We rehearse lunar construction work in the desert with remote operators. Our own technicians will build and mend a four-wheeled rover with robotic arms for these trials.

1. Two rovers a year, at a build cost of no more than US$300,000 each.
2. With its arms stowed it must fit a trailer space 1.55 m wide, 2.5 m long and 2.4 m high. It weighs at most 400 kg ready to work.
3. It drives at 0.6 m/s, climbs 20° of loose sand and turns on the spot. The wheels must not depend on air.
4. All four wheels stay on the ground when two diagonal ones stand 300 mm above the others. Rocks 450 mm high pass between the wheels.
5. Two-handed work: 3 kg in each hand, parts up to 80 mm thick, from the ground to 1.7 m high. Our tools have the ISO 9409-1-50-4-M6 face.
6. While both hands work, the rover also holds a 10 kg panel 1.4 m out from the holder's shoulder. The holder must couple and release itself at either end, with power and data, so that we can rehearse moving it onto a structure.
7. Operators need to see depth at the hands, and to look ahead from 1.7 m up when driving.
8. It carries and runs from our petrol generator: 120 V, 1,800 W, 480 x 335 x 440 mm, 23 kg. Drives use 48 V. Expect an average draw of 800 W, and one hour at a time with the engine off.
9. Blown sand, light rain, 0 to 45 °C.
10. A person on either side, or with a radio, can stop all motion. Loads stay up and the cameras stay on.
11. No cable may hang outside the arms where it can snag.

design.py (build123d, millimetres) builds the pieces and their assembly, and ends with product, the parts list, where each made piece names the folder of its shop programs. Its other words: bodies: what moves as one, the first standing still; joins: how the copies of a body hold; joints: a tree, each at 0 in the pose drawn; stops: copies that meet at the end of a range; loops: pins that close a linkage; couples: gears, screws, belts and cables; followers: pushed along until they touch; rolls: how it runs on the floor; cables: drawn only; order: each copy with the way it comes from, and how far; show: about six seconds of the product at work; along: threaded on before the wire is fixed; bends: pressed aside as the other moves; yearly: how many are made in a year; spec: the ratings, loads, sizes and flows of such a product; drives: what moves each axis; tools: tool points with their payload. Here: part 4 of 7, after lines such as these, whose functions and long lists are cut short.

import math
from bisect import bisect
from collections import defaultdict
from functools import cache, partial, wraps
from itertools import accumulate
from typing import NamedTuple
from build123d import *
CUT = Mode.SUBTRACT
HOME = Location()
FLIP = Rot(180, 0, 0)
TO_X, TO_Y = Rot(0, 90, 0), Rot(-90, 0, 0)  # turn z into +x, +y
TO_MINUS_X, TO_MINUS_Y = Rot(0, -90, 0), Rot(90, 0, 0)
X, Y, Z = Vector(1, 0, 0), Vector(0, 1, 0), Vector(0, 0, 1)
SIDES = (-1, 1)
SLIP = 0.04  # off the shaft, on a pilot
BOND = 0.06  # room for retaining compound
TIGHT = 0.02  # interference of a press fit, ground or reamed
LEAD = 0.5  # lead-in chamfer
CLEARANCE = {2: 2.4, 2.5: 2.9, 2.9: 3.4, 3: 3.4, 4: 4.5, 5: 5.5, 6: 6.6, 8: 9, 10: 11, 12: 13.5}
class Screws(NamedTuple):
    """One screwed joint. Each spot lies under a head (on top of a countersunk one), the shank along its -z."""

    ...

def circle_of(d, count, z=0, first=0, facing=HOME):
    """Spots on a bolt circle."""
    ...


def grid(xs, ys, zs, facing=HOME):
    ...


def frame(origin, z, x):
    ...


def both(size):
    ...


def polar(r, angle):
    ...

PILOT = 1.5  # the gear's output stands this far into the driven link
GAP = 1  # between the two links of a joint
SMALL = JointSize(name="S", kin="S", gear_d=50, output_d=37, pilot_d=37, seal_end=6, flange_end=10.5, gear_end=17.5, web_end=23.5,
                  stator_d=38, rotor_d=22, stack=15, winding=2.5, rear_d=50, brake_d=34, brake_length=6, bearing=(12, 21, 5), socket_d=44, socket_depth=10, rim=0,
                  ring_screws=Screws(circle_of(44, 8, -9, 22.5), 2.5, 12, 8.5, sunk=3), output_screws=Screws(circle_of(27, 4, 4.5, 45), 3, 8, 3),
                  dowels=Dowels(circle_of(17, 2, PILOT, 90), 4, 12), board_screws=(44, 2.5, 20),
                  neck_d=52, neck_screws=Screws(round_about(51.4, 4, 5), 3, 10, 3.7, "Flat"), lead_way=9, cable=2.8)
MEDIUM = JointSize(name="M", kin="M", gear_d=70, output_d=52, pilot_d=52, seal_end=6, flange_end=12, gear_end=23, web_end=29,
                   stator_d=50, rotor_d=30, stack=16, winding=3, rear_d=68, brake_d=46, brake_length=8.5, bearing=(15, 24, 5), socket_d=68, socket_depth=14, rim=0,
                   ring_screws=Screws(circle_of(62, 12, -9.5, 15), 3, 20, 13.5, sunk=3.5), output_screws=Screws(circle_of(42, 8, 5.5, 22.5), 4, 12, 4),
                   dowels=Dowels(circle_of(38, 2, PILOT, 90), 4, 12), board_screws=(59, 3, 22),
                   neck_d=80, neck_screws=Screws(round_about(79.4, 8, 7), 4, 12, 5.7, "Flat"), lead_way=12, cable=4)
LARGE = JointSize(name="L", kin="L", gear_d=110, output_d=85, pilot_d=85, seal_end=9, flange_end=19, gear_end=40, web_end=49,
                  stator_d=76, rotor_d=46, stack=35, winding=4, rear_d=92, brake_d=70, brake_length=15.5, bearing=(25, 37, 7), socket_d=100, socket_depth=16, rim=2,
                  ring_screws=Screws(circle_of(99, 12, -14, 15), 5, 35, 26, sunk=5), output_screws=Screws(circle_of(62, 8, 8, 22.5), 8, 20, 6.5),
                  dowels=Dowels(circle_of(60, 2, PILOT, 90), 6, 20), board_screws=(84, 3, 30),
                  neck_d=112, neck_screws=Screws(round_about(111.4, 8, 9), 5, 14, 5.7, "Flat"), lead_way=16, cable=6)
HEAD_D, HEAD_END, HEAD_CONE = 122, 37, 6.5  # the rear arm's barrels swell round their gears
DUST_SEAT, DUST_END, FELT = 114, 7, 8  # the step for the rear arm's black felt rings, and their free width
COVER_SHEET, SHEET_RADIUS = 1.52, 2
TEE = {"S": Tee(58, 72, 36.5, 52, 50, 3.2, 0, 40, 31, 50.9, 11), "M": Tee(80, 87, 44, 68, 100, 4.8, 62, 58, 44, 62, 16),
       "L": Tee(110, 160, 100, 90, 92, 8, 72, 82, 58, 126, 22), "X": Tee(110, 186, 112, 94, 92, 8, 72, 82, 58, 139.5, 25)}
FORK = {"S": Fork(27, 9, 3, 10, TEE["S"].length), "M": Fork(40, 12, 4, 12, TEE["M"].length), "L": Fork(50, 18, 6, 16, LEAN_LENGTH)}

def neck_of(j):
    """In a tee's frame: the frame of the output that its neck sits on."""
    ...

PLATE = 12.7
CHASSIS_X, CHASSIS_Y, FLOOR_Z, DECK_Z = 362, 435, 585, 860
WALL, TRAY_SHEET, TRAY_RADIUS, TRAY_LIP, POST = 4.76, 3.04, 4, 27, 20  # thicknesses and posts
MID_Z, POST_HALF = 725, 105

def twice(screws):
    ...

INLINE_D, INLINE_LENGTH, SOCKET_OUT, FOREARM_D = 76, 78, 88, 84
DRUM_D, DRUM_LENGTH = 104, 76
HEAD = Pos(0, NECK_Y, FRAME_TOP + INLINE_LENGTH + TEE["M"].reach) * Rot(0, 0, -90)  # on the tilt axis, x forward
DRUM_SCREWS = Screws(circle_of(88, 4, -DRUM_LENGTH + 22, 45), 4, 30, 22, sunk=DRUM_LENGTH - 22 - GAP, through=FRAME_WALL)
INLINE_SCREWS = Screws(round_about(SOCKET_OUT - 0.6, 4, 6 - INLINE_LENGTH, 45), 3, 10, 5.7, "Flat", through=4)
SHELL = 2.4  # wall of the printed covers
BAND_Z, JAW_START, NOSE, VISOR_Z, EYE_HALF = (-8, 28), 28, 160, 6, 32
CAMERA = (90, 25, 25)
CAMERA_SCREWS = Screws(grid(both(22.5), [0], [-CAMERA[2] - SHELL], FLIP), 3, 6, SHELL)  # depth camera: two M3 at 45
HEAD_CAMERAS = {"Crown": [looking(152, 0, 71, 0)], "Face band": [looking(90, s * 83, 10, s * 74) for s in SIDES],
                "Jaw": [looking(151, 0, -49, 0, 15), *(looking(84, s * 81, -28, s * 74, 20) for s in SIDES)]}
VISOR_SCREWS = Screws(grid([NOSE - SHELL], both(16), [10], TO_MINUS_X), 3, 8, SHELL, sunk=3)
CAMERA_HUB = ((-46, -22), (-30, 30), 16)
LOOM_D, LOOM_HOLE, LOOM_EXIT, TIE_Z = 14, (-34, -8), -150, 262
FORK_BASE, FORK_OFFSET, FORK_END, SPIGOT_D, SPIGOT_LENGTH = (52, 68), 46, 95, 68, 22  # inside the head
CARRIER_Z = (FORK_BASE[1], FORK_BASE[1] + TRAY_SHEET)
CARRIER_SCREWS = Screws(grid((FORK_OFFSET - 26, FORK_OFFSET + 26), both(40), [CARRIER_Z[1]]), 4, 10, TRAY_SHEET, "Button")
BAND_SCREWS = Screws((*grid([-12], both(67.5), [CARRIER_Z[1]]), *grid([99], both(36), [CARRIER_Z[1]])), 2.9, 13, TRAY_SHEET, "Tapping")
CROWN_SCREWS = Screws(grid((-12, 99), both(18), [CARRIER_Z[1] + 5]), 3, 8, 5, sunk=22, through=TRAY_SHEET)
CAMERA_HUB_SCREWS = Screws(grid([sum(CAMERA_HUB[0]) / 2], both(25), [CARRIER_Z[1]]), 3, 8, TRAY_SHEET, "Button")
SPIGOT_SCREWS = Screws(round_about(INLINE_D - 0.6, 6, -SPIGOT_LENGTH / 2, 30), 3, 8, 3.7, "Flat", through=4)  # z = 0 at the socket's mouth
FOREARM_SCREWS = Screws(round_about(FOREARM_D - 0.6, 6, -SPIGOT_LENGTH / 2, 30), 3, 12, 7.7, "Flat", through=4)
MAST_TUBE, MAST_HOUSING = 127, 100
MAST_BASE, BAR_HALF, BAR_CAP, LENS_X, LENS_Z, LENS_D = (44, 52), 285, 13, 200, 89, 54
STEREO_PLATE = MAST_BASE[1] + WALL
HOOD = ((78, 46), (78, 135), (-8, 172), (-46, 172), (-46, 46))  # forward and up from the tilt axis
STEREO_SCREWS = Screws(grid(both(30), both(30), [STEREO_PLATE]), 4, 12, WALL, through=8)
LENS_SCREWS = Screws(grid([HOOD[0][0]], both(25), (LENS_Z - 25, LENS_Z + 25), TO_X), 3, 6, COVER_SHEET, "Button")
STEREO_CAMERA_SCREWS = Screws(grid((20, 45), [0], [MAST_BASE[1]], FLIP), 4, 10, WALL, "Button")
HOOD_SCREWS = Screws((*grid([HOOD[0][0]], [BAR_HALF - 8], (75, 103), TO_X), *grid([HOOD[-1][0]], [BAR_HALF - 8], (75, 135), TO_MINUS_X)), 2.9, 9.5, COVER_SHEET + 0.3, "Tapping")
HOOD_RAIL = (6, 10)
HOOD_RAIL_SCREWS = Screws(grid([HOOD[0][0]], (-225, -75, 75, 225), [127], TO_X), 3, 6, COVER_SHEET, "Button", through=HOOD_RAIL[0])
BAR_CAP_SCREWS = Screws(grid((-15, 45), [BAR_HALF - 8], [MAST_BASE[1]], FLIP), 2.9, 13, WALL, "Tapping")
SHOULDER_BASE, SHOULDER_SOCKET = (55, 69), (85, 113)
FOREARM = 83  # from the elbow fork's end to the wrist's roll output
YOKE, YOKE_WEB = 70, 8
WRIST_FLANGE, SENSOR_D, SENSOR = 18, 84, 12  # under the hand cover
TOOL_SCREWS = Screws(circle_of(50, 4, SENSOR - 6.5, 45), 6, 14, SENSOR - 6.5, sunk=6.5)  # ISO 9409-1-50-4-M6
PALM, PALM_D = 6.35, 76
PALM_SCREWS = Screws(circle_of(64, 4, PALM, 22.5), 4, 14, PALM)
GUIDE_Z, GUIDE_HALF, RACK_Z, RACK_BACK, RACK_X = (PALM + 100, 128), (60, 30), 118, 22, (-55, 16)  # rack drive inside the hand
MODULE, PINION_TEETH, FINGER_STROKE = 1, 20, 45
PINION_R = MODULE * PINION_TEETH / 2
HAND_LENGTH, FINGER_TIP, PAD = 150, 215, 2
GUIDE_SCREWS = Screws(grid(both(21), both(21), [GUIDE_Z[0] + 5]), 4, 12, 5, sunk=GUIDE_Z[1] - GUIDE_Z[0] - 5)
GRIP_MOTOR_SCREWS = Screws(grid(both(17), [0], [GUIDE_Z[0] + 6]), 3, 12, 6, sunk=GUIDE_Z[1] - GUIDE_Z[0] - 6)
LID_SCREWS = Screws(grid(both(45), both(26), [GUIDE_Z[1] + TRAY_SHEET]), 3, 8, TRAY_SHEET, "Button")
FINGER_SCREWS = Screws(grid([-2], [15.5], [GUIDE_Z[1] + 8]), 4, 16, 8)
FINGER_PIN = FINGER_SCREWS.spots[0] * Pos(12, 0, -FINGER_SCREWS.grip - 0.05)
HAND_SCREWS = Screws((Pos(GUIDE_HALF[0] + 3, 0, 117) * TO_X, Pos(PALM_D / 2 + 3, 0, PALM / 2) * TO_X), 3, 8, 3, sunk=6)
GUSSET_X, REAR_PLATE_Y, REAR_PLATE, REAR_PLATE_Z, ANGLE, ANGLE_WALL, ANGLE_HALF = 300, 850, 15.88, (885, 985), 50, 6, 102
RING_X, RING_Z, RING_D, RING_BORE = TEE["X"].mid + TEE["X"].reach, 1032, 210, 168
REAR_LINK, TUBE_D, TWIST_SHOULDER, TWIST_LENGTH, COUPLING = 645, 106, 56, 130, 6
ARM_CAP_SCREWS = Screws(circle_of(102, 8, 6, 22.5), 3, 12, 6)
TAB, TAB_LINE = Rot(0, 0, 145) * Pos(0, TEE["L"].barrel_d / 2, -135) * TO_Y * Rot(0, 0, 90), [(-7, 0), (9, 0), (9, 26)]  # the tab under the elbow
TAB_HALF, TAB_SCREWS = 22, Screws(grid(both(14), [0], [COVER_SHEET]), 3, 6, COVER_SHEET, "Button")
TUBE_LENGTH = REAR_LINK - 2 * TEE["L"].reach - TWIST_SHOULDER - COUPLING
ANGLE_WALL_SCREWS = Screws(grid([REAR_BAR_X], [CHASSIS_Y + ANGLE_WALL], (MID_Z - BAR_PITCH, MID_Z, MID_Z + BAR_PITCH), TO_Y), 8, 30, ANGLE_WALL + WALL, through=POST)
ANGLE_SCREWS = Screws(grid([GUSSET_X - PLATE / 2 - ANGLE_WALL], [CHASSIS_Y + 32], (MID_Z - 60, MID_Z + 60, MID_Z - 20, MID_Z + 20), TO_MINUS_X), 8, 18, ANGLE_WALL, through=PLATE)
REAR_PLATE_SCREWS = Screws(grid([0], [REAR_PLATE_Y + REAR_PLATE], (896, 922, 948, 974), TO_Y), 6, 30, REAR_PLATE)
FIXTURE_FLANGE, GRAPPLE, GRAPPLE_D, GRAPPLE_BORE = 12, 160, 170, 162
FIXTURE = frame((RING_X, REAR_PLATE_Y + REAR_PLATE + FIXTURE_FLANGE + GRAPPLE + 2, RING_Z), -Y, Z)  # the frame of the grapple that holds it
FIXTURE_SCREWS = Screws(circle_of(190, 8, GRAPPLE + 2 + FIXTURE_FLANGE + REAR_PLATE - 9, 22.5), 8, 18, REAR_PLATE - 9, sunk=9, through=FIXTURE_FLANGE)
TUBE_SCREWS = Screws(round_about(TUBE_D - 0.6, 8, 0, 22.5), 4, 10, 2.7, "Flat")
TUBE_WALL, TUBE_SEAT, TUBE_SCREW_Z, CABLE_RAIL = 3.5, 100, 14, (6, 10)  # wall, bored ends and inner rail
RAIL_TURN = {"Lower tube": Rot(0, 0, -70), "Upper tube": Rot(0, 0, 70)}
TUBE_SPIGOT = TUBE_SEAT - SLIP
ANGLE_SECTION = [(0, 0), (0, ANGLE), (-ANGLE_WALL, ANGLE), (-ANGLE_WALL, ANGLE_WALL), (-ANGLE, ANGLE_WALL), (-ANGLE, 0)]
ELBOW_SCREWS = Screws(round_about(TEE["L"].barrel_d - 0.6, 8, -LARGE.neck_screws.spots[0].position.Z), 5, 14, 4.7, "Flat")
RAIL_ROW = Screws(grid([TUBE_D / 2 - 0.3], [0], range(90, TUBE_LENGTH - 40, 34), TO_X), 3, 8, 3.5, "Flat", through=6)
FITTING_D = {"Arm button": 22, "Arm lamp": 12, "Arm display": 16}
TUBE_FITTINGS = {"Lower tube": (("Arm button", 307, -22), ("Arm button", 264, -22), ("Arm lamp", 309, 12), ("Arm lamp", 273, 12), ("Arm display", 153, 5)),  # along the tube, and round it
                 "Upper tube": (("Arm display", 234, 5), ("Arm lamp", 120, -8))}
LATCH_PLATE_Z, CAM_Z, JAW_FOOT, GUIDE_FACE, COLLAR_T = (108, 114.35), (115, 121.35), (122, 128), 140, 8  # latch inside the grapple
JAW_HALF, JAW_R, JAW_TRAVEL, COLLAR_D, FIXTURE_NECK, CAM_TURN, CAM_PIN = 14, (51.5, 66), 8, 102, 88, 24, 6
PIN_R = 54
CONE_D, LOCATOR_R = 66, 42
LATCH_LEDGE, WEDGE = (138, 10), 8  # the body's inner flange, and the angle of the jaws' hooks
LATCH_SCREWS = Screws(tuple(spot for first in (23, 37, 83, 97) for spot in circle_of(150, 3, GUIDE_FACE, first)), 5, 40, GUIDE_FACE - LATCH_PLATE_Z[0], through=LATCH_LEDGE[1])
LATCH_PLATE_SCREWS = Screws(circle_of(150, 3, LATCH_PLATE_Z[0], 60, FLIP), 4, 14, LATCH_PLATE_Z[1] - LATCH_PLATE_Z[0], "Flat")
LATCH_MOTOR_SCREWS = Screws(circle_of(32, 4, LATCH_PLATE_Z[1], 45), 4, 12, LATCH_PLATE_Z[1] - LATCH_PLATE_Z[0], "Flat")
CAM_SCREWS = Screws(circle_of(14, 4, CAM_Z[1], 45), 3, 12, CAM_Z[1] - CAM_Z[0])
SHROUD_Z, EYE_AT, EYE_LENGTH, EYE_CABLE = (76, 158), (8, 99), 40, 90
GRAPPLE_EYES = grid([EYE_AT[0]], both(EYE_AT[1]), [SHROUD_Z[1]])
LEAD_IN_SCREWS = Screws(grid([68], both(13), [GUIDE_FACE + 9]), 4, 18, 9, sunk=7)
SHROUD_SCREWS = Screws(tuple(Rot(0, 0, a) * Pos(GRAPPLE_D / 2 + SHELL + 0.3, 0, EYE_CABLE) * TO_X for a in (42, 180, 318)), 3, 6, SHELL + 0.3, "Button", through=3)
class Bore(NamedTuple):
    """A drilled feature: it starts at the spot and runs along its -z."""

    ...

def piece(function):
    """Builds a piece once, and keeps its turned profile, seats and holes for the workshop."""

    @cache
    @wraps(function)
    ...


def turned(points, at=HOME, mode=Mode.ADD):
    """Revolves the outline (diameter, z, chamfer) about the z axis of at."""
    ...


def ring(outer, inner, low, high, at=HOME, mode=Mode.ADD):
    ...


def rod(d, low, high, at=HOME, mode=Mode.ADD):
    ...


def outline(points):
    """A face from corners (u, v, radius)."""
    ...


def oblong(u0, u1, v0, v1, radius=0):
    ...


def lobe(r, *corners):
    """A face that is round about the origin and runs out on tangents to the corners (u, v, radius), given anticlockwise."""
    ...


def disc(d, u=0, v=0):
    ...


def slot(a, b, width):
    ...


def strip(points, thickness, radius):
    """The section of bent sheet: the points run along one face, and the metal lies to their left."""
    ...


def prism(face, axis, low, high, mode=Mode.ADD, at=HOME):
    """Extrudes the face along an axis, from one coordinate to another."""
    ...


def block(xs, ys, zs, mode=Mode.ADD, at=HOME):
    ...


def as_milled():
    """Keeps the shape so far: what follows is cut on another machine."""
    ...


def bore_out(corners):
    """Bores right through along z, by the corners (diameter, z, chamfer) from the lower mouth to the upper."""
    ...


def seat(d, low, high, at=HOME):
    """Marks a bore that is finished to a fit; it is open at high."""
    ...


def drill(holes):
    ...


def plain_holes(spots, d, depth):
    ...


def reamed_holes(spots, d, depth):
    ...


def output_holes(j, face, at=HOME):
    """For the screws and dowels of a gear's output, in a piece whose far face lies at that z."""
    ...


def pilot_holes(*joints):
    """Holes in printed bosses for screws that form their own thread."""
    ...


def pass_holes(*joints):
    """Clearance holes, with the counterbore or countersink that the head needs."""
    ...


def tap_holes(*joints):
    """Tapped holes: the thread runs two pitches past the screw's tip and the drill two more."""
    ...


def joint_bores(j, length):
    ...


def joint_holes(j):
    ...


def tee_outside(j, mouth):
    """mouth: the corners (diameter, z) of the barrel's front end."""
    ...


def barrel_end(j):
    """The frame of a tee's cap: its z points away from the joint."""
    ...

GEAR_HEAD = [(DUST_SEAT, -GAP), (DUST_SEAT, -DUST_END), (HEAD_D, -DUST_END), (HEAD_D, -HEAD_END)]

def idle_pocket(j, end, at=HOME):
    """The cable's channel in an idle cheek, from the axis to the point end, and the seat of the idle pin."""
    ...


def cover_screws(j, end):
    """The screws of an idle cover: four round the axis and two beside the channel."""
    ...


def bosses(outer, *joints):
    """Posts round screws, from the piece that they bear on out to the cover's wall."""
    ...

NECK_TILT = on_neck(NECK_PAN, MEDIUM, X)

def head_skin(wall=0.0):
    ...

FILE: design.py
@cache
def head_shell():
    """Open below for the neck through the whole tilt, and on top for the mast and its loom."""
    sweep = [polar(r, a) for r, a in ((62, -5), (122, -16), (123, -24.5), (155, -24.5), (150, -50), (122, -90), (122, -130), (122, -182), (62, -182))]
    with BuildPart() as shell:
        add(head_skin())
        add(head_skin(SHELL), mode=CUT)
        prism(outline([(0, 0), *sweep]), "y", *both(62), CUT)
        rod(INLINE_D + 2, 60, 100, Pos(FORK_OFFSET, 0, 0), CUT)
        rod(LOOM_D + 6, 60, 100, Pos(*LOOM_HOLE), CUT)
    return shell.part


def camera_pods(name):
    length, high, deep = CAMERA
    for at in HEAD_CAMERAS[name]:
        prism(oblong(*both(length / 2 + 3), *both(high / 2 + 3), high / 2 + 2), "z", -deep - SHELL, -1, at=at)
    for at in HEAD_CAMERAS[name]:
        prism(oblong(*both(length / 2 + 0.4), *both(high / 2 + 0.4), high / 2 - 0.5), "z", -deep, 30, CUT, at)
    for at in HEAD_CAMERAS[name]:
        plain_holes([at * Pos(0, 0, -deep)], 10, SHELL + LEAD)
        pass_holes(CAMERA_SCREWS.moved(at))


@piece
def make_crown():
    with BuildPart() as part:
        add(head_shell())
        block(both(200), both(200), (-100, BAND_Z[1]), CUT)
        bosses(head_skin(SHELL / 2), CROWN_SCREWS)
        camera_pods("Crown")
        pass_holes(CROWN_SCREWS)
    return part.part


@piece
def make_jaw():
    with BuildPart() as part:
        add(head_shell())
        block((JAW_START, 200), both(200), (-100, BAND_Z[0]), Mode.INTERSECT)
        camera_pods("Jaw")
        block(both(200), both(200), (BAND_Z[0], 100), CUT)
    return part.part


@piece
def make_face_band():
    """The dark middle of the head; its deck and posts hang on the camera carrier."""
    with BuildPart() as part:
        add(head_shell())
        add(head_skin(SHELL / 2) & Solid.make_box(400, 400, 3, Plane((-200, -200, BAND_Z[1] - 3))))
        block(both(200), both(200), (BAND_Z[1], 100), CUT)
        block((JAW_START, 200), both(200), (-100, BAND_Z[0]), CUT)
        prism(oblong(-46, 89, *both(62), 6), "z", BAND_Z[1] - 4, BAND_Z[1], CUT)
        for spot in BAND_SCREWS.spots:
            rod(10, BAND_Z[1] - 1, CARRIER_Z[0], Pos(spot.position.X, spot.position.Y, 0))
        camera_pods("Face band")
        pilot_holes(BAND_SCREWS)
        plain_holes([Pos(NOSE, 0, 10) * TO_X], 12, SHELL + LEAD)
        pass_holes(VISOR_SCREWS)
    return part.part


@piece
def make_camera_carrier():
    with BuildPart() as part:
        half = [(-49, 31, 4), (-20, 45, 4), (-20, 72, 6), (20, 72, 6), (106, 43, 6)]
        prism(outline([*half, *((x, -y, r) for x, y, r in half[::-1])]), "z", *CARRIER_Z)
        rod(LOOM_D + 2, *CARRIER_Z, Pos(*LOOM_HOLE), CUT)
        rod(INLINE_D + 1, *CARRIER_Z, Pos(FORK_OFFSET, 0, 0), CUT)
        pass_holes(CARRIER_SCREWS, BAND_SCREWS, CAMERA_HUB_SCREWS)
        tap_holes(CROWN_SCREWS)
    return part.part


@piece
def make_camera_hub():
    with BuildPart() as part:
        prism(oblong(*CAMERA_HUB[0], *CAMERA_HUB[1], 2), "z", CARRIER_Z[0] - CAMERA_HUB[2], CARRIER_Z[0])
        tap_holes(CAMERA_HUB_SCREWS)
    return part.part


@piece
def make_loom_tie():
    """Round the mast and the loom behind it."""
    r, back = INLINE_D / 2, -INLINE_D / 2 - LOOM_D - 0.5
    with BuildPart() as part:
        prism(lobe(r + 1.2, (back - 1.2, 6), (back - 1.2, -6)), "z", *both(2.4))
        prism(lobe(r, (back, 5), (back, -5)), "z", *both(2.4), CUT)
    return part.part


@piece
def make_depth_camera():
    length, high, deep = CAMERA
    with BuildPart() as part:
        prism(oblong(*both(length / 2), *both(high / 2), high / 2 - 0.5), "z", -deep, 0)
        for x, d in ((-30, 10), (-12, 8), (20, 10), (33, 7)):
            rod(d, -1, 0, Pos(x, 0, 0), CUT)
        tap_holes(CAMERA_SCREWS)
    return part.part


@piece
def make_stereo_visor():
    """Two wide lenses in a goggle-shaped case."""
    with BuildPart() as part:
        prism(outline([(-60, VISOR_Z + 22, 14), (-60, VISOR_Z - 26, 22), (-12, VISOR_Z - 26, 16), (0, VISOR_Z - 6, 6), (12, VISOR_Z - 26, 16), (60, VISOR_Z - 26, 22), (60, VISOR_Z + 22, 14)]), "x", NOSE, NOSE + 14)
        for y in both(EYE_HALF):
            turned([(0, 13), (46, 13), (46, 19), (40, 20), (38, 17), (24, 20), (0, 21.5)], Pos(NOSE, y, VISOR_Z - 2) * TO_X)
        tap_holes(VISOR_SCREWS)
    return part.part


# ---------------------------------------------------------------- forks, arm housings and mast

def fork(j, side_view, base, cable_end):
    """Cheeks and base from one outline, with the cable's way from the idle side into the base."""
    f = FORK[j.name]
    prism(side_view, "z", f.idle_face, f.drive_face)
    block((-100, base), both(100), (f.idle_face + f.cheek, PILOT), CUT)
    idle_pocket(j, cable_end)


def fork_holes(j, cable_end, depth):
    f = FORK[j.name]
    plain_holes([Pos(*cable_end, f.idle_face + f.cheek - f.floor) * FLIP], f.channel - 2, depth)
    output_holes(j, f.drive_face)
    tap_holes(cover_screws(j, cable_end))


MID_M = -TEE["M"].mid
SHOULDER_CABLE = (61, 0)
TWIST = Pos(SHOULDER_SOCKET[0] + INLINE_LENGTH, 0, MID_M) * TO_X


@piece
def make_shoulder_fork():
    (start, end), (floor, mouth) = SHOULDER_BASE, SHOULDER_SOCKET
    with BuildPart() as part:
        fork(MEDIUM, lobe(FORK["M"].radius, (end, -FORK["M"].radius), (end, FORK["M"].radius)), start, SHOULDER_CABLE)
        rod(SOCKET_OUT, end, mouth, Pos(0, 0, MID_M) * TO_X)
        turned([(0, mouth), (INLINE_D, mouth), (INLINE_D, floor), (60, floor), (60, start + 2), (0, start + 2)], Pos(0, 0, MID_M) * TO_X, CUT)
        seat(INLINE_D, floor, mouth, Pos(0, 0, MID_M) * TO_X)
        fork_holes(MEDIUM, SHOULDER_CABLE, 20)
        pass_holes(INLINE_SCREWS.moved(TWIST))
    return part.part


def fork_mouth(hand):
    return Pos(FORK_END, hand * FORK_OFFSET, MID_M) * TO_X


def elbow_cable(hand):
    return (58, hand * (FORK_OFFSET - 2))


def offset_fork(hand, outside, screws, corner=0):
    """The socket lies to one side, so that the joint can fold far. corner: the radius of the base's outer corners."""
    (start, end), near, far = FORK_BASE, FORK_OFFSET - outside / 2 - 1, FORK_OFFSET + outside / 2 + 1
    corners = [(start, hand * near, 10), (end, hand * near), (end, hand * far), (start - 8, hand * far)][::hand]
    fork(MEDIUM, lobe(FORK["M"].radius, *corners), start, elbow_cable(hand))
    if corner:
        prism(oblong(*both(far), FORK["M"].idle_face, FORK["M"].drive_face, corner), "x", *both(FORK_END), Mode.INTERSECT)
    mouth = fork_mouth(hand)
    rod(outside, end - FORK_END, 0, mouth)
    turned([(0, 0), (SPIGOT_D, 0), (SPIGOT_D, -SPIGOT_LENGTH), (56, -SPIGOT_LENGTH), (56, start + 2 - FORK_END), (0, start + 2 - FORK_END)], mouth, CUT)
    seat(SPIGOT_D, -SPIGOT_LENGTH, 0, mouth)
    fork_holes(MEDIUM, elbow_cable(hand), 22)
    pass_holes(screws.moved(mouth))


@piece
def make_elbow_fork(hand):
    with BuildPart() as part:
        offset_fork(hand, FOREARM_D, FOREARM_SCREWS)
    return part.part


HEAD_FORK = NECK_TILT * Rot(0, 0, 180)


@piece
def make_head_fork():
    with BuildPart() as part:
        offset_fork(1, INLINE_D, SPIGOT_SCREWS, 12)  # the cheek cameras pass its corners
        plain_holes([Pos(sum(FORK_BASE) / 2, FORK_OFFSET - INLINE_D / 2 - 2, MID_M) * TO_MINUS_Y], 11, 15)
        tap_holes(CARRIER_SCREWS.moved(HEAD_FORK.inverse() * HEAD))
    return part.part


@piece
def make_shoulder_drum():
    with BuildPart() as part:
        turned([(DRUM_D, -GAP, 4), (DRUM_D, -DRUM_LENGTH, LEAD), *joint_bores(MEDIUM, DRUM_LENGTH)])
        joint_holes(MEDIUM)
        pass_holes(DRUM_SCREWS)
        plain_holes([Pos(*polar(43, 90 * k + a), -DRUM_LENGTH) * FLIP for k in range(4) for a in (-22, 0, 22)], 13, DRUM_LENGTH - 12)
    return part.part


@piece
def make_twist_housing():
    with BuildPart() as part:
        turned([(INLINE_D - SLIP, -GAP, LEAD), (INLINE_D - SLIP, -INLINE_LENGTH, LEAD), *joint_bores(MEDIUM, INLINE_LENGTH)])
        joint_holes(MEDIUM)
        tap_holes(INLINE_SCREWS)
    return part.part


@piece
def make_forearm():
    end = FOREARM + SPIGOT_LENGTH
    with BuildPart() as part:
        turned([(58, -GAP, LEAD), (66, -8), (FOREARM_D - 6, -18), (FOREARM_D, -FOREARM, LEAD), (SPIGOT_D - SLIP, -FOREARM), (SPIGOT_D - SLIP, LEAD - end, LEAD),
                (SPIGOT_D - 8, LEAD - end, LEAD), (SPIGOT_D - 8, -60), *joint_bores(SMALL, 60)])
        joint_holes(SMALL)
        tap_holes(FOREARM_SCREWS.moved(Pos(0, 0, -FOREARM)))
    return part.part


MID_S = -TEE["S"].mid
YAW_FORK = frame((YOKE, -MID_S, MID_S), Y, -X)
YOKE_CABLE = (YOKE / 2 - YOKE_WEB / 2, 0)


@piece
def make_wrist_yoke():
    """Two forks back to back, for pitch and for yaw."""
    f, (near, far) = FORK["S"], (YOKE / 2 - YOKE_WEB / 2, YOKE / 2 + YOKE_WEB / 2)
    half = f.drive_face - MID_S
    with BuildPart() as part:
        corners = [(a * u, MID_S + b * v) for a, b, flip in ((1, -1, 1), (1, 1, -1), (-1, 1, 1), (-1, -1, -1)) for u, v in ((f.radius, half), (half, f.radius))[::flip]]
        prism(outline(corners), "x", near, far)
        for at in (HOME, YAW_FORK):
            for span in ((f.idle_face, f.idle_face + f.cheek), (PILOT, f.drive_face)):
                prism(lobe(f.radius, (near, -f.radius), (far, -f.radius), (far, f.radius), (near, f.radius)), "z", *span, at=at)
        rod(2 * (half - f.cheek) - 6, near, far, Pos(0, 0, MID_S) * TO_X, CUT)
        for at in (HOME, YAW_FORK):
            idle_pocket(SMALL, YOKE_CABLE, at)
        for at in (HOME, YAW_FORK):
            plain_holes([at * Pos(YOKE / 2 - 3, 0, f.idle_face + f.cheek - f.floor) * FLIP], 8, f.floor + 5)
            output_holes(SMALL, f.drive_face, at)
            tap_holes(cover_screws(SMALL, YOKE_CABLE).moved(at))
    return part.part


@piece
def make_mast_tube():
    end, spigot = MAST_TUBE + SPIGOT_LENGTH - LEAD, SPIGOT_D - SLIP
    with BuildPart() as part:
        turned([(spigot, MAST_TUBE - end, LEAD), (spigot, 0), (INLINE_D, 0, LEAD), (INLINE_D, MAST_TUBE, LEAD), (spigot, MAST_TUBE), (spigot, end, LEAD), (SPIGOT_D - 8, end), (SPIGOT_D - 8, MAST_TUBE - end)])
        tap_holes(SPIGOT_SCREWS, SPIGOT_SCREWS.moved(Pos(0, 0, MAST_TUBE) * FLIP))
    return part.part


@piece
def make_mast_housing():
    with BuildPart() as part:
        turned([(INLINE_D + 10, -GAP, LEAD), (INLINE_D + 10, -8, LEAD), (INLINE_D, -8), (INLINE_D, -MAST_HOUSING, LEAD), *joint_bores(MEDIUM, MAST_HOUSING)])
        joint_holes(MEDIUM)
        pass_holes(SPIGOT_SCREWS.moved(Pos(0, 0, -MAST_HOUSING) * FLIP))
    return part.part


STEREO = frame((0, 0, MID_M), X, Y)  # in the mast fork's frame: x forward, z up
MAST_CABLE = (44, 0)


@piece
def make_mast_fork():
    f, (start, end) = FORK["M"], MAST_BASE
    with BuildPart() as part:
        fork(MEDIUM, lobe(f.radius, (start, -f.radius), (end, -f.radius), (end, f.radius), (start, f.radius)), start, MAST_CABLE)
        block((MAST_CABLE[0], end), both(f.channel / 2), (f.idle_face, f.idle_face + f.cheek - f.floor), CUT)
        output_holes(MEDIUM, f.drive_face)
        tap_holes(cover_screws(MEDIUM, MAST_CABLE), STEREO_SCREWS.moved(STEREO))
    return part.part


def on_both_ends(screws):
    """The screws of the stereo bar's left end, and their mirror images."""
    image = lambda spot: frame((spot.position.X, -spot.position.Y, spot.position.Z), Plane(spot).z_dir, Y)
    return screws._replace(spots=(*screws.spots, *map(image, screws.spots)))


LENSES = grid([0], both(LENS_X), [0])


@piece
def make_stereo_plate():
    with BuildPart() as part:
        prism(oblong(HOOD[-1][0] + 2, HOOD[0][0] - 2, *both(BAR_HALF), 2), "z", MAST_BASE[1], STEREO_PLATE)
        plain_holes([Pos(0, LOOM_EXIT, STEREO_PLATE)], LOOM_D + 2, WALL + LEAD)
        pass_holes(STEREO_SCREWS, on_both_ends(BAR_CAP_SCREWS), *(STEREO_CAMERA_SCREWS.moved(at) for at in LENSES))
    return part.part


@piece
def make_stereo_hood():
    with BuildPart() as part:
        prism(strip(HOOD, COVER_SHEET, SHEET_RADIUS), "y", *both(BAR_HALF))
        for at in LENSES:
            rod(LENS_D, HOOD[0][0] - 3, HOOD[0][0], at * Pos(0, 0, LENS_Z) * TO_X, CUT)
        pass_holes(on_both_ends(HOOD_SCREWS)._replace(grip=COVER_SHEET), HOOD_RAIL_SCREWS, *(LENS_SCREWS.moved(at) for at in LENSES))
    return part.part


@piece
def make_hood_rail():
    """Stiffens the hood's brow."""
    face, spot = HOOD[0][0] - COVER_SHEET, HOOD_RAIL_SCREWS.spots[-1].position
    with BuildPart() as part:
        block((face - HOOD_RAIL[0], face), both(spot.Y + 10), (spot.Z - HOOD_RAIL[1] / 2, spot.Z + HOOD_RAIL[1] / 2))
        tap_holes(HOOD_RAIL_SCREWS)
    return part.part


@piece
def make_stereo_end(side):
    """A plug in the hood's end, with a chamfered face."""
    plug = [(76.2, STEREO_PLATE), (76.2, 133.8, 3), (-8.4, 170.2, 3), (-44.2, 170.2, 3), (-44.2, STEREO_PLATE)]
    room = [(63, 72, 4), (63, 126, 4), (-10, 156, 4), (-31, 156, 4), (-31, 72, 4)]
    face = [(77, 47), (77, 130), (-6, 160), (-36, 160), (-36, 56)]
    with BuildPart() as part:
        loft([Pos(0, side * y, 0) * Plane.XZ.location * outline(points) for y, points in ((BAR_HALF, HOOD), (BAR_HALF + BAR_CAP, face))], ruled=True)
        prism(outline(plug), "y", side * (BAR_HALF - 16), side * BAR_HALF)
        prism(outline(room), "y", side * (BAR_HALF - 16), side * (BAR_HALF + BAR_CAP - 4), CUT)
        pilot_holes(*(s._replace(spots=[spot for spot in s.spots if spot.position.Y * side > 0]) for s in map(on_both_ends, (HOOD_SCREWS, BAR_CAP_SCREWS))))
    return part.part


@piece
def make_stereo_camera():
    front = HOOD[0][0] - COVER_SHEET
    with BuildPart() as part:
        block((10, 55), both(22), (STEREO_PLATE, LENS_Z + 22))
        turned([(0, 55), (44, 55), (44, front - 6), (LENS_D - 1, front - 6), (LENS_D - 1, front), (44, front), (42, front - 3), (0, front - 1)], Pos(0, 0, LENS_Z) * TO_X)
        prism(oblong(*both(30), LENS_Z - 30, LENS_Z + 30, 5) - disc(48, 0, LENS_Z), "x", front - 8, front)
        tap_holes(STEREO_CAMERA_SCREWS, LENS_SCREWS)
    return part.part


# ---------------------------------------------------------------- grippers

@piece
def make_wrist_flange():
    """ISO 9409-1-50-4-M6, pilot 31.5."""
    spigot = SMALL.socket_d - SLIP
    with BuildPart() as part:
        turned([(16, -SMALL.socket_depth, LEAD), (spigot, -SMALL.socket_depth, LEAD), (spigot, 0), (60, 0), (78, WRIST_FLANGE - 4), (78, WRIST_FLANGE, LEAD),
                (31.5, WRIST_FLANGE, LEAD), (31.5, WRIST_FLANGE - 6), (16, WRIST_FLANGE - 6)])
        tap_holes(SMALL.neck_screws.moved(FLIP), TOOL_SCREWS.moved(Pos(0, 0, WRIST_FLANGE)))
        reamed_holes([Pos(25, 0, WRIST_FLANGE)], 6 - TIGHT, 9)
    return part.part


@piece
def make_force_sensor():
    with BuildPart() as part:
        turned([(12, -4), (31.5 - SLIP, -4, LEAD), (31.5 - SLIP, 0), (SENSOR_D, 0, 1), (SENSOR_D, SENSOR, 1), (12, SENSOR)])
        pass_holes(TOOL_SCREWS)
        plain_holes([Pos(25, 0, 0) * FLIP], 6.05, 6)
        tap_holes(PALM_SCREWS.moved(Pos(0, 0, SENSOR)))
    return part.part


PILLAR_STUDS = Screws(grid(both(21), both(21), [PALM]), 4, 6, 0, through=PALM)


@piece
def make_palm():
    with BuildPart() as part:
        prism(disc(PALM_D) - disc(24), "z", 0, PALM)
        pass_holes(PALM_SCREWS)
        tap_holes(PILLAR_STUDS, twice(HAND_SCREWS._replace(spots=HAND_SCREWS.spots[1:])))
    return part.part


@piece
def make_pillar():
    with BuildPart() as part:
        with BuildSketch(Plane.XY.offset(PALM)):
            RegularPolygon(4, 6, major_radius=False)
        extrude(amount=GUIDE_Z[0] - PALM)
        rod(4, PALM - PILLAR_STUDS.length, PALM)
        tap_holes(GUIDE_SCREWS._replace(spots=(Pos(0, 0, GUIDE_Z[0] + GUIDE_SCREWS.grip),)))
    return part.part


@piece
def make_rack_guide():
    with BuildPart() as part:
        prism(oblong(*both(GUIDE_HALF[0]), *both(GUIDE_HALF[1]), 4), "z", *GUIDE_Z)
        for side in SIDES:
            block(both(GUIDE_HALF[0]), (side * (PINION_R - 1.5), side * (RACK_BACK + 0.05)), (RACK_Z, GUIDE_Z[1]), CUT)
        rod(2 * PINION_R + 4, RACK_Z - LEAD, GUIDE_Z[1], mode=CUT)
        plain_holes([Pos(0, 0, RACK_Z - LEAD)], 10, 12)
        pass_holes(GUIDE_SCREWS, GRIP_MOTOR_SCREWS)
        tap_holes(LID_SCREWS, twice(HAND_SCREWS._replace(spots=HAND_SCREWS.spots[:1])))
    return part.part


FOOT_X, FOOT_Y, BLADE_HALF, BLADE_BACK = -6.5, (11, 20), 22, 16


@piece
def make_rack_lid():
    """The ends of its slots stop the fingers."""
    with BuildPart() as part:
        prism(oblong(*both(GUIDE_HALF[0] + 3.2), *both(GUIDE_HALF[1]), 8), "z", GUIDE_Z[1], GUIDE_Z[1] + TRAY_SHEET)
        for turn in (0, 180):
            block((FOOT_X, BLADE_BACK + FINGER_STROKE), (FOOT_Y[0] - 0.3, FOOT_Y[1] + 0.3), (GUIDE_Z[1], GUIDE_Z[1] + TRAY_SHEET), CUT, Rot(0, 0, turn))
        pass_holes(LID_SCREWS)
    return part.part


BACKLASH, PRESSURE = 0.08, 20
GRIP_SHAFT, PINION_BORE = 8, 7.97


@piece
def make_grip_pinion():
    base, root, tip = PINION_R * math.cos(math.radians(PRESSURE)), PINION_R - 1.25 * MODULE, PINION_R + MODULE
    involute = lambda r: math.degrees(math.tan(a := math.acos(min(base / r, 1))) - a)
    half = lambda r: math.degrees((math.pi * MODULE - BACKLASH) / 4 / PINION_R) + involute(PINION_R) - involute(r)
    radii = (root, base, 9.7, PINION_R, 10.5, tip)
    with BuildPart() as part:
        prism(outline([polar(r, 360 * k / PINION_TEETH + way * half(r)) for k in range(PINION_TEETH) for way in SIDES for r in radii[::-way]]), "z", RACK_Z, GUIDE_Z[1] - LEAD)
        rod(PINION_BORE, RACK_Z, GUIDE_Z[1], mode=CUT)
    return part.part


@piece
def make_grip_rack():
    pitch, slope = math.pi * MODULE, math.tan(math.radians(PRESSURE))
    gap = lambda depth: (pitch + BACKLASH) / 4 - depth * slope
    with BuildPart() as part:
        block(RACK_X, (PINION_R - MODULE, RACK_BACK), (RACK_Z + 0.05, GUIDE_Z[1] - 0.05))
        as_milled()
        with BuildSketch(Plane.XY.offset(RACK_Z)):
            with Locations([(k * pitch, PINION_R) for k in range(round(RACK_X[0] / pitch), round(RACK_X[1] / pitch) + 1)]):
                Polygon((-gap(-MODULE), -MODULE), (gap(-MODULE), -MODULE), (gap(1.25 * MODULE), 1.25 * MODULE), (-gap(1.25 * MODULE), 1.25 * MODULE), align=None)
        extrude(amount=GUIDE_Z[1] - RACK_Z, mode=CUT)
        tap_holes(FINGER_SCREWS._replace(through=GUIDE_Z[1] - RACK_Z))
        reamed_holes([FINGER_PIN], 3 - TIGHT, 5.5)
    return part.part


@piece
def make_finger():
    low, toe, step = GUIDE_Z[1] - 0.05, GUIDE_Z[1] + FINGER_SCREWS.grip, GUIDE_Z[1] + 12
    with BuildPart() as part:
        prism(outline([(FOOT_X, low), (BLADE_BACK, low), (BLADE_BACK, HAND_LENGTH + 12), (PAD + 5, FINGER_TIP), (PAD, FINGER_TIP), (PAD, toe), (FOOT_X, toe)]), "y", *both(BLADE_HALF))
        prism(outline([(FOOT_Y[0], low), (FOOT_Y[1], low), (FOOT_Y[1], step + 1, 6), (BLADE_HALF, step + 6), (BLADE_HALF, HAND_LENGTH + 8), (6, FINGER_TIP), (-6, FINGER_TIP),
                       (-BLADE_HALF, HAND_LENGTH + 8), (-BLADE_HALF, step + 2), (FOOT_Y[0], step + 2)]), "x", FOOT_X, BLADE_BACK, Mode.INTERSECT)
        pass_holes(FINGER_SCREWS)
        reamed_holes([FINGER_PIN * FLIP], 3 + TIGHT, 5.5)
    return part.part


@piece
def make_finger_pad():
    with BuildPart() as part:
        prism(outline([(-14, 180, 1), (14, 180, 1), (5.5, FINGER_TIP - 1, 1), (-5.5, FINGER_TIP - 1, 1)]), "x", 0, PAD)
    return part.part


@piece
def make_grip_motor(shaft):
    face = GUIDE_Z[0]
    with BuildPart() as part:
        if shaft:
            turned([(0, face - 16), (22, face - 16), (22, face - 10), (GRIP_SHAFT, face - 10), (GRIP_SHAFT, GUIDE_Z[1] - 1, 0.3), (0, GUIDE_Z[1] - 1)])
        else:
            prism(oblong(*both(21), *both(15), 3), "z", face - 30, face)
            rod(26, 14, 52, Pos(0, 0, face - 16) * TO_Y)
            turned([(0, face - 16.1), (22.4, face - 16.1), (22.4, face - 9.9), (GRIP_SHAFT + 0.1, face - 9.9), (GRIP_SHAFT + 0.1, face), (0, face)], mode=CUT)
            tap_holes(GRIP_MOTOR_SCREWS)
    return part.part


HAND = ((0.3, 43), (52, 58), (100, 66), (141, 66), (HAND_LENGTH, 61))  # z, and half across the flats


def hand_skin(wall):
    octagon = lambda h: [(a * u, b * v) for a, b, flip in ((1, -1, 1), (1, 1, -1), (-1, 1, 1), (-1, -1, -1)) for u, v in ((0.54 * h, h), (h, 0.54 * h))[::flip]]
    levels = [(min(z, HAND_LENGTH - wall) - (z < 1) * wall / 8, h - wall) for z, h in HAND]
    return Solid.make_loft([Wire.make_polygon([(*p, z) for p in octagon(h)]) for z, h in levels], ruled=True)


@piece
def make_hand_cover():
    """One half of the eight-sided dust cover."""
    with BuildPart() as part:
        add(hand_skin(0))
        add(hand_skin(SHELL), mode=CUT)
        bosses(hand_skin(0), HAND_SCREWS)
        block((-100, 0.1), both(100), (-5, HAND_LENGTH + 5), CUT)
        block((0, BLADE_BACK + FINGER_STROKE + 1), both(BLADE_HALF + 1), (GUIDE_Z[1] + 12, HAND_LENGTH + 5), CUT)
        pass_holes(HAND_SCREWS)
    return part.part


# ---------------------------------------------------------------- rear arm

@piece
def make_bracket_angle():
    with BuildPart() as part:
        prism(outline(ANGLE_SECTION), "z", *both(ANGLE_HALF), at=Pos(GUSSET_X - PLATE / 2, CHASSIS_Y, MID_Z))
        pass_holes(ANGLE_WALL_SCREWS._replace(grip=ANGLE_WALL), ANGLE_SCREWS)
    return part.part


@piece
def make_gusset():
    back, (low, high) = CHASSIS_Y + 4, REAR_PLATE_Z
    with BuildPart() as part:
        prism(outline([(back, MID_Z - ANGLE_HALF), (back + ANGLE, MID_Z - ANGLE_HALF, 10), (back + 116, low, 20), (REAR_PLATE_Y, low), (REAR_PLATE_Y, high), (REAR_PLATE_Y - 40, high, 40), (290, low + 18, 10),
                       (290, DECK_Z), (back - 40, DECK_Z), (back - 40, DECK_Z + 8, 3), (back, DECK_Z + 8, 3)]), "x", *both(PLATE / 2))
        for window in ([(630, low + 16, 6), (815, low + 16, 6), (815, high - 18, 6), (630, low + 52, 6)], [(520, low + 16, 6), (612, low + 16, 6), (612, low + 49, 6), (520, low + 35, 6)]):
            prism(outline(window), "x", *both(PLATE), CUT)
        tap_holes(ANGLE_SCREWS.moved(Pos(-GUSSET_X, 0, 0)), REAR_PLATE_SCREWS)
    return part.part


@piece
def make_rear_plate():
    """Two rings for fixtures: the arm stands on the left one."""
    with BuildPart() as part:
        prism(oblong(*both(GUSSET_X + 30), *REAR_PLATE_Z, 4) + [disc(RING_D, x, RING_Z) for x in both(RING_X)] - [disc(RING_BORE, x, RING_Z) for x in both(RING_X)] - oblong(*both(80), 905, 965, 12),
              "y", REAR_PLATE_Y, REAR_PLATE_Y + REAR_PLATE)
        pass_holes(*(REAR_PLATE_SCREWS.moved(Pos(x, 0, 0)) for x in both(GUSSET_X)), *(FIXTURE_SCREWS.moved(Pos(x, 0, 0) * FIXTURE) for x in (0, -2 * RING_X)))
    return part.part


LOCATORS = circle_of(2 * LOCATOR_R, 3, GUIDE_FACE, 60)
CONE_TOP, CONE_ANGLE, CONNECTOR_D = GUIDE_FACE + 14, 15, 46


def cone_at(z):
    return CONE_D - 2 * (z - GUIDE_FACE) * math.tan(math.radians(CONE_ANGLE))


def hook_face(r):
    """Where the collar's back and the jaws' hooks lie at that radius."""
    return GUIDE_FACE + COLLAR_T + (COLLAR_D / 2 - r) * math.tan(math.radians(WEDGE))

@piece
def make_fixture():
    """In the grapple's frame: the jaws wedge behind its collar, the cone centres it, and three dowels take the torque. The ring of holes lets a key reach the grapple's screws."""
    flange, cone = GRAPPLE + 2, CONE_D + SLIP
    with BuildPart() as part:
        turned([(cone, GUIDE_FACE), (COLLAR_D, GUIDE_FACE, 1), (COLLAR_D, hook_face(COLLAR_D / 2)), (FIXTURE_NECK, hook_face(FIXTURE_NECK / 2)), (FIXTURE_NECK, flange), (RING_D, flange, LEAD),
                (RING_D, flange + FIXTURE_FLANGE, LEAD), (RING_BORE, flange + FIXTURE_FLANGE), (RING_BORE - 8, flange + 8), (CONNECTOR_D, flange + 8), (CONNECTOR_D, CONE_TOP + 1), (cone_at(CONE_TOP + 1) + SLIP, CONE_TOP + 1)])
        tap_holes(FIXTURE_SCREWS)
        reamed_holes([spot * FLIP for spot in LOCATORS], 6 + TIGHT, 8)
        plain_holes([spot * Pos(0, 0, flange - GUIDE_FACE) * FLIP for spot in LATCH_SCREWS.spots], 9.5, 8 + LEAD)
    return part.part


@piece
def make_arm_connector(plug):
    with BuildPart() as part:
        if plug:
            rod(CONNECTOR_D - BOND, CONE_TOP, GRAPPLE + 14)
        else:
            rod(CONNECTOR_D - BOND, GUIDE_FACE - 2, CONE_TOP)
            with Locations(Pos(0, 0, CONE_TOP)), PolarLocations(16, 6):
                Cylinder(2, 6, mode=CUT)
    return part.part


@piece
def make_grapple_body():
    """The latch is screwed down on its inner flange."""
    (ledge_d, ledge), seat_z, floor = LATCH_LEDGE, LATCH_PLATE_Z[0], LARGE.socket_depth
    with BuildPart() as part:
        turned([(LARGE.pilot_d, 0, 0.3), (HEAD_D, 0, 0.3), (HEAD_D, 3), (106, 3), (106, 10), (GRAPPLE_D, 56), (GRAPPLE_D, GUIDE_FACE, LEAD), (GRAPPLE_BORE, GUIDE_FACE, LEAD), (GRAPPLE_BORE, seat_z),
                (ledge_d, seat_z, LEAD), (ledge_d, seat_z - ledge), (GRAPPLE_BORE + 2, seat_z - ledge), (GRAPPLE_BORE + 2, 57.5), (104, floor), (36, floor, 1), (36, PILOT), (LARGE.pilot_d, PILOT)])
        output_holes(LARGE, floor)
        plain_holes([Pos(EYE_AT[0], side * GRAPPLE_D / 2, EYE_CABLE) * Rot(-side * 90, 0, 0) for side in SIDES], 6, 6)
        tap_holes(SHROUD_SCREWS, LATCH_SCREWS)
    return part.part


JAW_TURNS = [Rot(0, 0, 120 * k) for k in range(3)]


@piece
def make_jaw_guide():
    outside = GRAPPLE_BORE - SLIP
    with BuildPart() as part:
        turned([(140, LATCH_PLATE_Z[1]), (outside, LATCH_PLATE_Z[1], LEAD), (outside, GUIDE_FACE), (CONE_D, GUIDE_FACE), (cone_at(CONE_TOP), CONE_TOP, LEAD), (CONNECTOR_D, CONE_TOP, 0.3), (CONNECTOR_D, GUIDE_FACE - 2),
                (42, GUIDE_FACE - 2), (42, GUIDE_FACE - 6), (72, GUIDE_FACE - 6), (72, JAW_FOOT[0]), (140, JAW_FOOT[0])])
        for turn in JAW_TURNS:
            prism(oblong(40, 90, *both(JAW_HALF + 4.2), 3.5), "z", LATCH_PLATE_Z[1], JAW_FOOT[1], CUT, turn)
            prism(oblong(40.5, JAW_R[1] + JAW_TRAVEL + 3.5, *both(JAW_HALF + 0.05), 3.5), "z", JAW_FOOT[1], GUIDE_FACE, CUT, turn)
        reamed_holes(LOCATORS, 6 - TIGHT, 11)
        pass_holes(LATCH_SCREWS._replace(grip=GUIDE_FACE - LATCH_PLATE_Z[1]))
        tap_holes(LATCH_PLATE_SCREWS, *(LEAD_IN_SCREWS.moved(Rot(0, 0, 60) * turn) for turn in JAW_TURNS))
    return part.part


@piece
def make_latch_jaw():
    (inner, outer), hook = JAW_R, GUIDE_FACE + COLLAR_T
    tip, relief = FIXTURE_NECK / 2 + 0.2, 5.4
    with BuildPart() as part:
        block((46, outer), both(JAW_HALF + 4), (JAW_FOOT[0], JAW_FOOT[1] - 0.05))
        prism(outline([(inner, JAW_FOOT[0]), (outer, JAW_FOOT[0]), (outer, hook + 4), (outer - 6, hook + 10), (tip + 3, hook + 10), (tip, hook + 5), (tip, hook + 2), (tip + 2, hook_face(tip + 2)), (inner, hook_face(inner))]), "y", *both(JAW_HALF))
        rod(relief, *both(JAW_HALF), Pos(inner, 0, hook_face(inner) - relief / 2) * TO_Y, CUT)  # rounds the hook's root
        reamed_holes([Pos(PIN_R + 2, 0, JAW_FOOT[0]) * FLIP], CAM_PIN - TIGHT, 11)
    return part.part


CAM_SLOT = [(PIN_R + 2, 0), polar(PIN_R + 2 + JAW_TRAVEL, -CAM_TURN)]
CAM_RUN_ON = tuple(a + 0.15 * (a - b) for a, b in zip(*CAM_SLOT))  # so that the wedges, not the slots' ends, stop the cam
LATCH_FLANGE, LATCH_WAY = 20, (32, 54)  # radius and angle at which the cable passes the cam


@piece
def make_latch_cam():
    """Its slots rise at only five degrees where the jaws are shut, and the motor's brake holds it there."""
    with BuildPart() as part:
        prism(disc(139), "z", *CAM_Z)
        for turn in JAW_TURNS:
            prism(outline([polar(90, 20), (*polar(21, 12), 4), (*polar(21, 80), 4), polar(90, 83), polar(110, 50)]), "z", *CAM_Z, CUT, turn)
        as_milled()
        for turn in JAW_TURNS:
            prism(slot(CAM_RUN_ON, CAM_SLOT[1], CAM_PIN + 0.2), "z", *CAM_Z, CUT, turn)
        reamed_holes([Pos(0, 0, CAM_Z[1])], 6, CAM_Z[1] - CAM_Z[0] + LEAD)
        pass_holes(CAM_SCREWS)
    return part.part


@piece
def make_latch_plate():
    with BuildPart() as part:
        prism(disc(GRAPPLE_BORE - 2) - disc(22.3), "z", *LATCH_PLATE_Z)
        for turn in JAW_TURNS:
            prism(outline([(24, 8, 4), (62, -22, 6), (66, 22, 6), (40, 50, 6), (14, 26, 4)]), "z", *LATCH_PLATE_Z, CUT, turn * Rot(0, 0, 8))
        pass_holes(LATCH_PLATE_SCREWS, LATCH_MOTOR_SCREWS)
        plain_holes([spot * Pos(0, 0, LATCH_PLATE_Z[1] - GUIDE_FACE) for spot in LATCH_SCREWS.spots], CLEARANCE[5], LATCH_PLATE_Z[1] - LATCH_PLATE_Z[0] + LEAD)
    return part.part


@piece
def make_latch_motor(shaft):
    face = LATCH_PLATE_Z[0]
    with BuildPart() as part:
        if shaft:
            turned([(0, face - 20), (20, face - 20), (20, face - 12), (14, face - 12), (14, face - 4), (LATCH_FLANGE, face - 4), (LATCH_FLANGE, CAM_Z[0]), (6 - SLIP, CAM_Z[0]), (6 - SLIP, CAM_Z[0] + 4, 0.3), (0, CAM_Z[0] + 4)])
            tap_holes(CAM_SCREWS)
        else:
            turned([(0, face - 70), (40, face - 70, 1), (40, face), (22, face), (22, face + 2), (LATCH_FLANGE + 0.1, face + 2), (LATCH_FLANGE + 0.1, face - 4.1), (14.1, face - 4.1), (14.1, face - 11.9), (20.4, face - 11.9), (20.4, face - 20.1), (0, face - 20.1)])
            tap_holes(LATCH_MOTOR_SCREWS)
    return part.part


@piece
def make_lead_in():
    with BuildPart() as part:
        prism(outline([(COLLAR_D / 2 + 1, GUIDE_FACE), (75, GUIDE_FACE), (75, GUIDE_FACE + 16), (60, GUIDE_FACE + 16), (COLLAR_D / 2 + 1, GUIDE_FACE + 5)]), "y", *both(20))
        pass_holes(LEAD_IN_SCREWS)
    return part.part


@piece
def make_grapple_shroud():
    """A sleeve with a camera lobe on each side and a lobe for the plugs on top."""
    lobe_side = [(52, 66), (34, 112, 10), (-8, 114, 14), (-64, 96, 14), (-78, 34)]
    with BuildPart() as part:
        rod(GRAPPLE_D + 2 * SHELL + 0.6, *SHROUD_Z)
        for side in SIDES:
            prism(outline([(p[0], side * p[1], *p[2:]) for p in lobe_side]), "z", *SHROUD_Z)
        prism(outline([(76, -40), (118, -22, 6), (118, 22, 6), (76, 40)]), "z", SHROUD_Z[0], SHROUD_Z[1] - 30)
        rod(GRAPPLE_D + 0.6, *SHROUD_Z, mode=CUT)
        drill([Bore(spot, 20.2, EYE_LENGTH, flat=True) for spot in GRAPPLE_EYES])
        block((EYE_AT[0] - 4, EYE_AT[0] + 4), both(EYE_AT[1] + 4), (EYE_CABLE - 4, SHROUD_Z[1] - EYE_LENGTH), CUT)
        pass_holes(SHROUD_SCREWS)
    return part.part


@piece
def make_grapple_camera():
    with BuildPart() as part:
        turned([(0, -EYE_LENGTH), (20, -EYE_LENGTH), (20, 1), (15, 1), (14, -1), (0, 0)])
    return part.part


@piece
def make_felt_ring():
    """Drawn at its free width: the rim that it wipes presses it an eighth flatter."""
    with BuildPart() as part:
        ring(HEAD_D, DUST_SEAT + BOND, -DUST_END, FELT - DUST_END)
    return part.part


@piece
def make_elbow_housing():
    """The driven half of the rear arm's elbow."""
    t = TEE["L"]
    with BuildPart() as part:
        tee_outside(LARGE, [(t.barrel_d, -LARGE.rim)])
        rod(64, 30, t.room_floor, Pos(0, 0, -t.mid) * TO_X, CUT)
        bore_out([(LARGE.rear_d, -t.length, LEAD), (LARGE.rear_d, -LARGE.socket_depth), (LARGE.socket_d, -LARGE.socket_depth), (LARGE.socket_d, -LARGE.rim, LEAD)])
        pass_holes(LARGE.neck_screws.moved(neck_of(LARGE)), ELBOW_SCREWS)
        tap_holes(ARM_CAP_SCREWS.moved(barrel_end(LARGE)), TAB_SCREWS._replace(through=9).moved(TAB))
    return part.part


@piece
def make_elbow_tab():
    with BuildPart() as part:
        prism(strip(TAB_LINE, COVER_SHEET, SHEET_RADIUS), "x", *both(TAB_HALF))
        pass_holes(TAB_SCREWS)
    return part.part


@piece
def make_link_housing():
    """The twist joint at the outer end of each link; the tube slides over it."""
    with BuildPart() as part:
        turned([*GEAR_HEAD, (110, -HEAD_END - HEAD_CONE), (110, -TWIST_SHOULDER, LEAD), (TUBE_SPIGOT, -TWIST_SHOULDER), (TUBE_SPIGOT, -TWIST_LENGTH, 1), *joint_bores(LARGE, TWIST_LENGTH)])
        joint_holes(LARGE)
        tap_holes(TUBE_SCREWS.moved(Pos(0, 0, -TWIST_SHOULDER - TUBE_SCREW_Z)))
    return part.part


def fittings(tube):
    return [(name, Pos(0, 0, z) * Rot(0, 0, turn) * Pos(TUBE_D / 2, 0, 0) * TO_X) for name, z, turn in TUBE_FITTINGS[tube]]


@piece
def make_link_tube(tube):
    with BuildPart() as part:
        rod(TUBE_D, 0, TUBE_LENGTH)
        near, far, inside = TWIST_LENGTH - TWIST_SHOULDER + 1, TUBE_LENGTH - 2 * TUBE_SCREW_Z - 1, TUBE_D - 2 * TUBE_WALL
        bore_out([(TUBE_SEAT, 0, LEAD), (TUBE_SEAT, near), (inside, near + 1), (inside, far - 1), (TUBE_SEAT, far), (TUBE_SEAT, TUBE_LENGTH, LEAD)])
        pass_holes(*(TUBE_SCREWS.moved(Pos(0, 0, z)) for z in (TUBE_SCREW_Z, TUBE_LENGTH - TUBE_SCREW_Z)), RAIL_ROW.moved(RAIL_TURN[tube]))
        for name, spot in fittings(tube):
            plain_holes([spot], FITTING_D[name], 7)
    return part.part


@piece
def make_cable_rail():
    face, zs = TUBE_D / 2 - 0.3 - RAIL_ROW.grip, [spot.position.Z for spot in RAIL_ROW.spots]
    with BuildPart() as part:
        block((face - CABLE_RAIL[0], face), both(CABLE_RAIL[1] / 2), (min(zs) - 10, max(zs) + 10))
        tap_holes(RAIL_ROW)
    return part.part


@piece
def make_tube_fitting(name):
    d = FITTING_D[name]
    with BuildPart() as part:
        rod(d - 0.1, -18, 0)
        if name == "Arm display":
            prism(oblong(*both(19), *both(15), 3), "z", 0, 3)
        else:
            turned([(0, 0), (1.6 * d, 0), (1.6 * d, 4, 1), (1.1 * d, 4), (1.1 * d, 6, 1), (0, 6)])
    return part.part


@piece
def make_tube_coupling():
    """Like an output flange toward the elbow's neck; the tube comes from -z."""
    end = -COUPLING - 2 * TUBE_SCREW_Z
    with BuildPart() as part:
        turned([(LARGE.socket_d - SLIP, LARGE.socket_depth - LEAD, LEAD), (LARGE.socket_d - SLIP, LARGE.rim), (120, LARGE.rim, LEAD), (120, -COUPLING, LEAD), (TUBE_SPIGOT, -COUPLING), (TUBE_SPIGOT, end, 1), (85, end, 1), (85, LARGE.socket_depth - LEAD, 1)])
        tap_holes(LARGE.neck_screws._replace(through=7.5), TUBE_SCREWS._replace(through=7.5).moved(Pos(0, 0, -COUPLING - TUBE_SCREW_Z)))
    return part.part


# ---------------------------------------------------------------- putting it together

places, bodies = defaultdict(list), defaultdict(list)
joins, joints, stops, drives, couples, followers, loops, cables, bends = [], [], [], [], [], [], [], [], []
bodies["chassis"] = []


def numbers(vector):
    return [round(v, 4) for v in vector]


def point(at, *xyz):
    return numbers((at * Pos(*xyz)).position)


def heading(at, way):
    return numbers((at * Pos(way)).position - at.position)


def copy_of(name, body, at):
    places[name].append(at)
    bodies[body].append(f"{name}-{len(places[name])}")
    return bodies[body][-1]
